We need a 25 mL disposable serological pipette for the cell culture labs we supply. They move medium and buffer between bottles, flasks and tubes all day, at anything from fridge-cold to 40 °C. Each pipette is used once and thrown away. Plan on 5 million a year. It has to arrive sterile, and nothing in it may leach into the cells. The outside gets wiped with alcohol now and then.

They read the liquid level by eye, so I want 25 mL to be right within ±2% with water at 20 °C, blown out to the last drop. Lines every 0.25 mL or finer, starting at 2.5 mL or lower, and at least 8 mL readable past the 25 mark for people who overdraw. It should empty by its own weight in 12 seconds or less, and a full one mustn't drip while it's carried across the cabinet. It has to reach the bottom of a 250 mm deep bottle through a 30 mm neck, with room to tilt and nothing to catch on the way out. Keep it under 380 mm long, because there's a controller on top of it inside a safety cabinet, and under 15 g, because it all goes out as biowaste.

It plugs into the pipette controllers the labs already own. Those have a silicone nose, a cone that narrows from 9.3 to 4.3 mm over 22 mm, made for the standard 8.0 mm mouth end. Pipettes go in about 16 mm, and nobody should need more than 20 N to push one home. Splashes and aerosol must stay out of the controller. People also lean the tip on the vessel wall, so it should take 2 N sideways there without snapping.

The designer's answer:

**What the reading demands**

The user reads volume as a height, so the bore decides the accuracy. Volume goes with the square of the bore, and ±2% of 25 mL is ±0.5 mL for everything together: bore, tip contents, line position and the liquid left behind. The bore therefore has to be constant and closely held over most of the length.

The mechanical loads are small but have long levers. A 2 N push at the tip acts more than 300 mm from the controller. Holding a full column takes 2 to 3 kPa of suction, so any leak above the liquid makes it drip.

**A tube with two moulded ends**

Moulding the whole pipette in one piece fails on draft. At 0.5° a side, a 281 mm core changes by 4.9 mm in diameter, and the spacing of the lines would change with it. Heating an extruded tube and drawing down both ends saves two pieces and two joints. But the tip's contents count in every reading, and drawing controls the inside of a tip less well than a steel core does.

So the barrel is extruded, vacuum sized and cut to length, and the tip and mouthpiece are injection moulded. At 5 million a year, multi-cavity tools suit both.

All three are clear medical polystyrene. It is stiff at 40 °C, clear enough to read through, and can be sterilised by gamma radiation. Polypropylene is too hazy for a meniscus. A glass barrel of the same section would weigh 38.5 mm² × 281 mm × 2.23 g/cm³ = 24 g, over the limit by itself.

**Bore against length**

The tip holds 1.9 mL up to the end of its spigot, so at the brief's minimum of 33 mL the barrel must hold about 31.1 mL. The two ends add 64 mm of length.

- An 11 mm bore needs 327 mm of barrel, which makes 391 mm overall: too long.
- A 16 mm bore needs only 155 mm, which makes 219 mm: too short to reach the bottom of a 250 mm bottle unless blank tube is added. Even then, its 0.2 mL lines would stand only 1.0 mm apart.

A 12.7 mm bore gives 7.9 mm per millilitre. That allows 0.2 mL lines 1.58 mm apart and 35 mL of scale in a pipette 345 mm long. The bore is held within 0.05 mm, which is 0.8% of volume.

The wall is 0.9 mm, for 14.5 mm outside. A 1.2 mm wall would bring the barrel alone to 15.5 g.

**A scale that starts at the orifice**

There are 166 lines, from 2 to 35 mL. The 2 mL line stands 2.8 mm above the lower seam, the 25 mL line 221 mm from the orifice and the 35 mL line 300 mm from it. Whole millilitres run half way round the tube and the others a quarter. Above 25 mL the lines are shorter, so the overdraw range looks different.

The lines are offset printed after both ends are on, with the orifice against a stop. Errors in barrel length then don't move the scale. A 0.5 mm placing error costs 0.06 mL. The geometry carries each line as a groove 0.3 mm wide and 0.05 mm deep to fix its place, but it is made as flat ink, because polystyrene cracks from notches.

**Joining without glue**

Adhesive would sit next to the sample, and a plain press fit could leak. Both ends are ultrasonically welded with a shear joint. A spigot enters the tube by 1.8 mm. Its 12.6 mm pilot centres it, and a 12.95 mm step behind the pilot melts into the 12.7 mm bore over 1.1 mm. The cut end of the tube only stops the stroke, so its finish doesn't decide the seal. A collar backs the thin tube during welding.

The step displaces about π × 12.7 × 0.125 × 1.1 = 5.5 mm³. The gap round the pilot takes some of it, and a 0.4 × 0.4 mm trap in the shoulder takes the rest. Spigots inside the tube also leave both seams flush at 14.5 mm, with no sleeve to catch on a bottle's lip.

**Draining through the tip**

The orifice is 2.3 mm. Without losses, the barrel's share of 25 mL drains in (126.7/4.15) × √(2/9.81) × (√0.221 − √0.037) = 3.8 s. A 1.5 mm orifice would take 9 s before any resistance from nozzle or filter, too close to 12 s. A much larger one makes small volumes harder to stop.

The nozzle is 3.8 mm across at its end, so a hanging drop is at most π × 3.8 mm × 0.072 N/m = 0.86 mN, or 0.09 mL. A cone of about 10° a side leads up to the barrel. The spigot's bore flares from 11.5 to 12.1 mm so that liquid runs off its end.

The core pin runs through the orifice into the cavity. The gate and parting line are where the cone ends, clear of the weld.

**The neck, where it breaks**

The controller fixes the neck at 8.0 mm. It is that size at half its length, and draft takes it from 8.2 mm at the root to 7.8 mm at the end. It is 24 mm long for a 16 mm insertion. It must be smooth to seal, so its cavity is unsplit, and the gate and parting line sit at the top of the skirt below. The rim is rounded to enter the silicone.

At 2 N on the tip, the moment at the controller's mouth is 2 × 329 = 658 N mm. The neck's section modulus there is 41 mm³, which gives 16 MPa. The corner at the root raises this to an estimated 28 MPa, still to be tested, against about 40 MPa for polystyrene. So the root has a 1.5 mm radius and runs into a shoulder sloping at 20° with a 1.5 mm wall. The welding horn bears on the same slope, close to the seam.

**Keeping splashes out of the controller**

A float valve would shut off more surely, but it adds moving pieces and does nothing against aerosol. A porous plug lets air through and catches both droplets and aerosol. It is bought as white bonded PET fibre, 6.1 mm across and 10 mm long.

The neck's bore is 5.2 mm at the bottom of the plug and 5.4 mm at its top, so the plug is squeezed 12 to 15% and held by friction against suction. A rib with a 4 mm hole stops blow-out air from pushing it into the barrel. The neck's mouth opens to 6.6 mm to lead the plug in.

**Order of assembly**

1. Cut, gauge and clean the barrel.
2. Weld in the tip, then the mouthpiece, each down to its shoulder.
3. Test both seams with air.
4. Print the scale from the orifice.
5. Push the plug down to its rib.
6. Weigh the water delivered by samples, then bag and irradiate.

**Check against the brief**

- 25 mL within ±2%: nominally on the line. The bore tolerance takes about 0.18 of the 0.5 mL; delivery is to be tested.
- Lines: spacing and range met, every 0.2 mL from 2 mL, with 10 mL past the 25 mark. Without numerals they can't yet be read as volumes.
- Emptying in 12 s: to be tested with the plug fitted.
- No dripping: to be tested. Both welds must hold 3 kPa.
- Reach: met, with 329 mm below the controller.
- 30 mm bottle neck: met, with 15.5 mm to spare and flush seams.
- Length under 380 mm: met, 345 mm.
- Mass under 15 g: met, about 13 g, of which the barrel is 11.3 g.
- Push of 20 N or less: estimated at 15 N, to be tested.
- 2 N at the tip: to be tested. The estimate puts the break at 2.9 N, so levering harder snaps the neck.
- Splashes and aerosol: to be tested. A wet plug slows an overfill but is no positive valve.
- Sterile and free of leaching: to be tested. Inside, the sample meets only polystyrene unless an overfill wets the plug, but dipping deeper than about 40 mm also wets the scale's ink.
- Fridge-cold to 40 °C: met, as polystyrene and PET keep their shape from −20 to 50 °C.
- Alcohol wipes: to be tested on the printed scale.
- Fit in the controllers: met on size, with the standard 8.0 mm neck and 24 mm of length for 16 mm of insertion.

Two trade-offs and one gap remain. The tip is 1.5 mm thick next to the weld, against under 1 mm along most of the cone, and may sink there. A ledge 0.3 mm wide stays at the spigot's end and can hold a little liquid. The numerals and a blow-out mark still have to be added to the print artwork.

design.py (build123d, millimetres) builds the pieces and their assembly, and ends with product, the parts list, where each made piece names the folder of its shop programs. Its other words: bodies: what moves as one, the first standing still; joins: how the copies of a body hold; order: each copy with the way it comes from, and how far; stands: false if it is held, hung or bolted down; yearly: how many are made in a year; spec: the ratings, loads, sizes and flows of such a product.

FILE: design.py
"""25 mL serological pipette: an extruded, graduated barrel, a tip and a mouthpiece welded into it, and a fibre plug."""
from math import cos, pi, radians, tan

from build123d import *


LENGTH = 345
DRAFT = 0.5  # degrees a side on the moulded pieces

# Barrel: extruded tube, vacuum sized to 0.05 on the bore, which is 0.8% of the volume
BARREL_D = 14.5
BORE = 12.7

# Ultrasonic shear weld at both ends: a pilot centres the spigot, and the step behind it melts into the sized bore
# while a collar backs the tube; the cut end is only the stop.
# The melt fills the gap round the pilot, and the rest runs into a trap in the shoulder, on the dry side
SPIGOT_L = 1.8
SPIGOT_BORE = 11.5
WELD_D, WELD_L = BORE + 0.25, 1.1  # drawn as moulded, before the interference melts
PILOT_D, PILOT_L = BORE - 0.1, 0.5
TRAP_W, TRAP_H, TRAP_R = 0.4, 0.4, 0.15
DRAIN_D = 12.1  # the spigot's bore flares to this, so that liquid runs off its end

# Tip
TIP_L = 37
NOZZLE_END_D = 3.8
NOZZLE_D = 4
NOZZLE_L = 5
CONE_L = 30.5
CONE_BLEND = 6
ORIFICE = 2.3
THROAT = 2.4
FUNNEL_L = 27  # the cone inside

# Mouthpiece; its neck is the standard serological pipette mouth end, 8.0, for a controller's rubber nose
NECK_D = 8  # at half its length
NECK_L = 24
SKIRT_L = 3  # from the seam to the neck
SHOULDER_SLOPE = 20  # the welding horn bears on this cone
SHOULDER_R = 1
ROOT_R = 1.5
RIM_R = 0.4
SHOULDER_WALL, HOLLOW_R = 1.5, 0.75
SEAT_BORE = 5.2
LEAD_IN, LEAD_IN_L = 0.5, 2  # funnels the plug into the neck
SOCKET_D = 7.6  # the neck runs on under the shoulder to house the plug
RIB_BORE, RIB_H = 4, 0.8  # the rib keeps the plug out of the barrel

# Filter plug, bought cut from bonded fibre rod
PLUG_D = 6.1  # free size, squeezed 12 to 15% in its seat
PLUG_L = 10

BARREL_L = LENGTH - TIP_L - SKIRT_L - NECK_L

# Graduation, in mL counted from the orifice; the negative scale runs from NOMINAL_ML to TOP_ML
FIRST_ML, NOMINAL_ML, TOP_ML = 2, 25, 35
TICKS_PER_ML = 5
TICK_W, TICK_DEPTH = 0.3, 0.05  # drawn engraved; they are made as flat print on the smooth tube
TICK_R = TICK_W**2 / (8 * TICK_DEPTH) + TICK_DEPTH / 2
# From and to, in degrees round the barrel from the middle of the scale
LONG_TICK, SHORT_TICK = (-90, 90), (-45, 45)
LONG_NEGATIVE, SHORT_NEGATIVE = (-90, -10), (-45, -15)


def taper(length):
    """What the draft changes a diameter by over this length."""
    return 2 * length * tan(radians(DRAFT))


def spigot(seam, way):
    """Half section from the shoulder's edge to the spigot's bore, and the trap's corners; way is +1 or -1 along z."""
    trap_d, pilot = WELD_D + 2 * TRAP_W, SPIGOT_L - PILOT_L
    outline = [(BARREL_D, 0), (trap_d, 0), (trap_d - taper(TRAP_H), -TRAP_H), (WELD_D + taper(TRAP_H), -TRAP_H),
               (WELD_D - taper(WELD_L), WELD_L), (PILOT_D, pilot), (PILOT_D - taper(PILOT_L), SPIGOT_L),
               (DRAIN_D, SPIGOT_L), (SPIGOT_BORE, pilot)]
    points = [(d / 2, seam + way * h) for d, h in outline]
    return points, points[2:4]


def spigot_bore(depth):
    """The spigot's bore, this far behind the seam."""
    return SPIGOT_BORE - taper(SPIGOT_L - PILOT_L + depth)


def frustum(d1, d2, length):
    return pi * length * (d1**2 + d1 * d2 + d2**2) / 12


FUNNEL_TOP = NOZZLE_L + FUNNEL_L
FUNNEL_D = spigot_bore(TIP_L - FUNNEL_TOP)
TIP_ML = (frustum(ORIFICE, THROAT, NOZZLE_L) + frustum(THROAT, FUNNEL_D, FUNNEL_L)
          + frustum(FUNNEL_D, SPIGOT_BORE, TIP_L + SPIGOT_L - PILOT_L - FUNNEL_TOP)
          + frustum(SPIGOT_BORE, DRAIN_D, PILOT_L)) / 1000
MM_PER_ML = 1000 / (pi * BORE**2 / 4)

NECK_ROOT_D, NECK_END_D = NECK_D + taper(NECK_L / 2), NECK_D - taper(NECK_L / 2)
SLOPE = tan(radians(SHOULDER_SLOPE))
SHOULDER_EDGE = SKIRT_L - SLOPE * (BARREL_D - NECK_ROOT_D) / 2  # above the seam


def ticks():
    """For each arc of tick, its levels above the barrel's lower end."""
    levels = {LONG_TICK: [], SHORT_TICK: [], LONG_NEGATIVE: [], SHORT_NEGATIVE: []}
    for n in range(FIRST_ML * TICKS_PER_ML, TOP_ML * TICKS_PER_ML + 1):
        ml = n / TICKS_PER_ML
        long, short = (LONG_TICK, SHORT_TICK) if ml <= NOMINAL_ML else (LONG_NEGATIVE, SHORT_NEGATIVE)
        levels[short if n % TICKS_PER_ML else long].append(SPIGOT_L + (ml - TIP_ML) * MM_PER_ML)
    return levels


def corners(sketch, *points):
    return [sketch.vertices().sort_by_distance(point)[0] for point in points]


def make_barrel():
    """Along z from its lower end, the middle of the scale toward +x."""
    with BuildPart() as barrel:
        with BuildSketch(Plane.XY.rotated((0, 0, 180))):
            Circle(BARREL_D / 2)
            Circle(BORE / 2, mode=Mode.SUBTRACT)
        extrude(amount=BARREL_L)
        for (first, last), levels in ticks().items():
            with BuildSketch(Plane.XZ.rotated((0, 0, first))):
                with Locations([(BARREL_D / 2 + TICK_R - TICK_DEPTH, z) for z in levels]):
                    Circle(TICK_R)
            revolve(axis=Axis.Z, revolution_arc=last - first, mode=Mode.SUBTRACT)
    return barrel.part


def make_tip():
    """Along z from the orifice."""
    cone = [(NOZZLE_D / 2, NOZZLE_L), (BARREL_D / 2, NOZZLE_L + CONE_L)]
    funnel = [(FUNNEL_D / 2, FUNNEL_TOP), (THROAT / 2, NOZZLE_L)]
    joint, trap = spigot(TIP_L, 1)
    with BuildPart() as tip:
        with BuildSketch(Plane.XZ) as section:
            Polygon((ORIFICE / 2, 0), (NOZZLE_END_D / 2, 0), *cone, *joint, *funnel, align=None)
            fillet(corners(section, *cone, *funnel), CONE_BLEND)
            fillet(corners(section, *trap), TRAP_R)
        revolve(axis=Axis.Z)
    return tip.part


def make_mouthpiece():
    """Along z from the seam, which is level with the top of the plug's rib."""
    top = SKIRT_L + NECK_L
    mouth = SEAT_BORE + taper(top - LEAD_IN_L)
    ceiling = SKIRT_L - SHOULDER_WALL / cos(radians(SHOULDER_SLOPE))
    rim, shoulder, root = (NECK_END_D / 2, top), (BARREL_D / 2, SHOULDER_EDGE), (NECK_ROOT_D / 2, SKIRT_L)
    bore = [(mouth / 2 + LEAD_IN, top), (mouth / 2, top - LEAD_IN_L), (SEAT_BORE / 2, 0)]
    rib = [(RIB_BORE / 2, 0), ((RIB_BORE - taper(RIB_H)) / 2, -RIB_H), (SOCKET_D / 2, -RIB_H)]
    eaves = ceiling - SLOPE * (SPIGOT_BORE - NECK_ROOT_D) / 2
    hollow = [(NECK_ROOT_D / 2, ceiling), (spigot_bore(eaves) / 2, eaves)]
    joint, trap = spigot(0, -1)
    with BuildPart() as mouthpiece:
        with BuildSketch(Plane.XZ) as section:
            Polygon(rim, *bore, *rib, *hollow, *reversed(joint), shoulder, root, align=None)
            fillet(corners(section, shoulder), SHOULDER_R)
            fillet(corners(section, root), ROOT_R)
            fillet(corners(section, *hollow), HOLLOW_R)
            fillet(corners(section, rim), RIM_R)
            fillet(corners(section, *trap), TRAP_R)
        revolve(axis=Axis.Z)
    return mouthpiece.part


def make_filter_plug():
    with BuildPart() as plug:
        with BuildSketch():
            Circle(PLUG_D / 2)
        extrude(amount=PLUG_L)
    return plug.part


# It lies on the bench along +x, the orifice at x = 0 and the scale uppermost
AXIS_Z = BARREL_D / 2
UPPER_SEAM = TIP_L + BARREL_L
SCALE_ROLL = 10


def station(x):
    return Location(Plane(origin=(x, 0, AXIS_Z), x_dir=(0, 0, 1), z_dir=(1, 0, 0))) * Rot(0, 0, SCALE_ROLL)


if __name__ == "__main__":
    assembly = Compound(children=[
        station(TIP_L) * make_barrel(),  # Barrel-1
        station(0) * make_tip(),  # Tip-1
        station(UPPER_SEAM) * make_mouthpiece(),  # Mouthpiece-1
        station(UPPER_SEAM) * make_filter_plug(),  # Filter plug-1
    ])

# In use it is pinched above the scale, and the neck goes NOSE_DEPTH into the controller, touching from NOSE_FREE.
# The controller fills, holds and empties it; the forces are for a silicone nose of 2 MPa with a 2 mm wall
GRAMS = 13
WEIGHT = round(GRAMS * 9.81 / 1000, 2)
SIDE_LOAD = 2  # newtons at the orifice
NOSE_FREE, NOSE_DEPTH = 6.5, 16
PINCH = {"grip": "Barrel-1", "at": [UPPER_SEAM - 15, -BARREL_D / 2, AXIS_Z]}
IN_NOSE = {**PINCH, "mate": "serological pipette nose", "hold": "pipette controller", "source": "worked",
           "by": ["silicone nose stretched over the neck"]}

product = {
    "name": "25 mL serological pipette",
    "yearly": 5000000,
    "pieces": {
        "Barrel": {"folder": "barrel", "material": "PS medical", "finish": "clear"},
        "Tip": {"folder": "tip", "material": "PS medical", "finish": "clear"},
        "Mouthpiece": {"folder": "mouthpiece", "material": "PS medical", "finish": "clear"},
        "Filter plug": {"bought": f"pipette filter plug, bonded PET fibre, {PLUG_D} x {PLUG_L}", "material": "felt",
                        "finish": "white felt", "grams": 0.06},
    },
    "bodies": {"pipette": ["Barrel-1", "Tip-1", "Mouthpiece-1", "Filter plug-1"]},
    "joins": [
        ["Tip-1", "Barrel-1", "weld"],  # ultrasonic
        ["Mouthpiece-1", "Barrel-1", "weld"],  # ultrasonic
        ["Filter plug-1", "Mouthpiece-1", "press"],  # squeezed fibre on its rib; drawn at its free size
    ],
    "order": [
        {"put": ["Barrel-1"]},
        {"put": ["Tip-1"], "from": [-1, 0, 0], "travel": 10},
        {"put": ["Mouthpiece-1"], "from": [1, 0, 0], "travel": 10},
        {"put": ["Filter plug-1"], "from": [1, 0, 0], "travel": 35},
    ],
    "stands": False,  # it hangs from a controller in use
    "spec": {
        "size": [LENGTH, BARREL_D, BARREL_D],
        "grams": GRAMS,
        "mates": [["Mouthpiece-1", "serological pipette"]],
        "wetted": ["Tip-1", "Barrel-1"],
        "meets": ["water", "ethanol"],  # ethanol only as a wipe outside
        "range_c": [-20, 50],
        "flows": [  # liquid rises no further than the top of the barrel; only air passes the porous plug
            {"of": "water", "bar": 0.03, "in": [1, 0, AXIS_Z], "out": [UPPER_SEAM - 10, 0, AXIS_Z], "bore": ORIFICE},
            {"of": "air", "bar": 0.03, "in": [1, 0, AXIS_Z], "out": [LENGTH - 1, 0, AXIS_Z]},
        ],
        "loads": [  # pushed into the controller; the tip pressed on a vessel's wall, and that moment on the neck
            {"on": "Mouthpiece-1", "newtons": 20, "way": [-1, 0, 0], "at": [LENGTH, 0, AXIS_Z]},
            {"on": "Tip-1", "newtons": SIDE_LOAD, "way": [0, 1, 0], "at": [0, 0, AXIS_Z]},
            {"on": "Mouthpiece-1", "newtons": round(SIDE_LOAD * (LENGTH - NECK_L) / NECK_L), "way": [0, 1, 0],
             "at": [LENGTH, 0, AXIS_Z]},
        ],
        "acts": [
            {"act": "lift", **PINCH, "mate": "bench", "from": 0, "to": 100, "by": ["weight"],
             "curve": [[0, WEIGHT], [100, WEIGHT]], "source": "worked"},
            {"act": "push neck into controller", **IN_NOSE, "from": 0, "to": NOSE_DEPTH,
             "curve": [[0, 0], [NOSE_FREE, 0], [10, 2], [13, 6.5], [NOSE_DEPTH, 15]]},
            {"act": "turn scale toward the eye", **IN_NOSE, "from": 0, "to": 90,
             "curve": [[0, 0], [5, 55], [10, 45], [90, 45]]},
            {"act": "pull neck out of controller", **IN_NOSE, "from": NOSE_DEPTH, "to": 0,
             "curve": [[NOSE_DEPTH, 12], [13, 5.5], [10, 1.5], [NOSE_FREE, 0], [0, 0]]},
        ],
    },
}
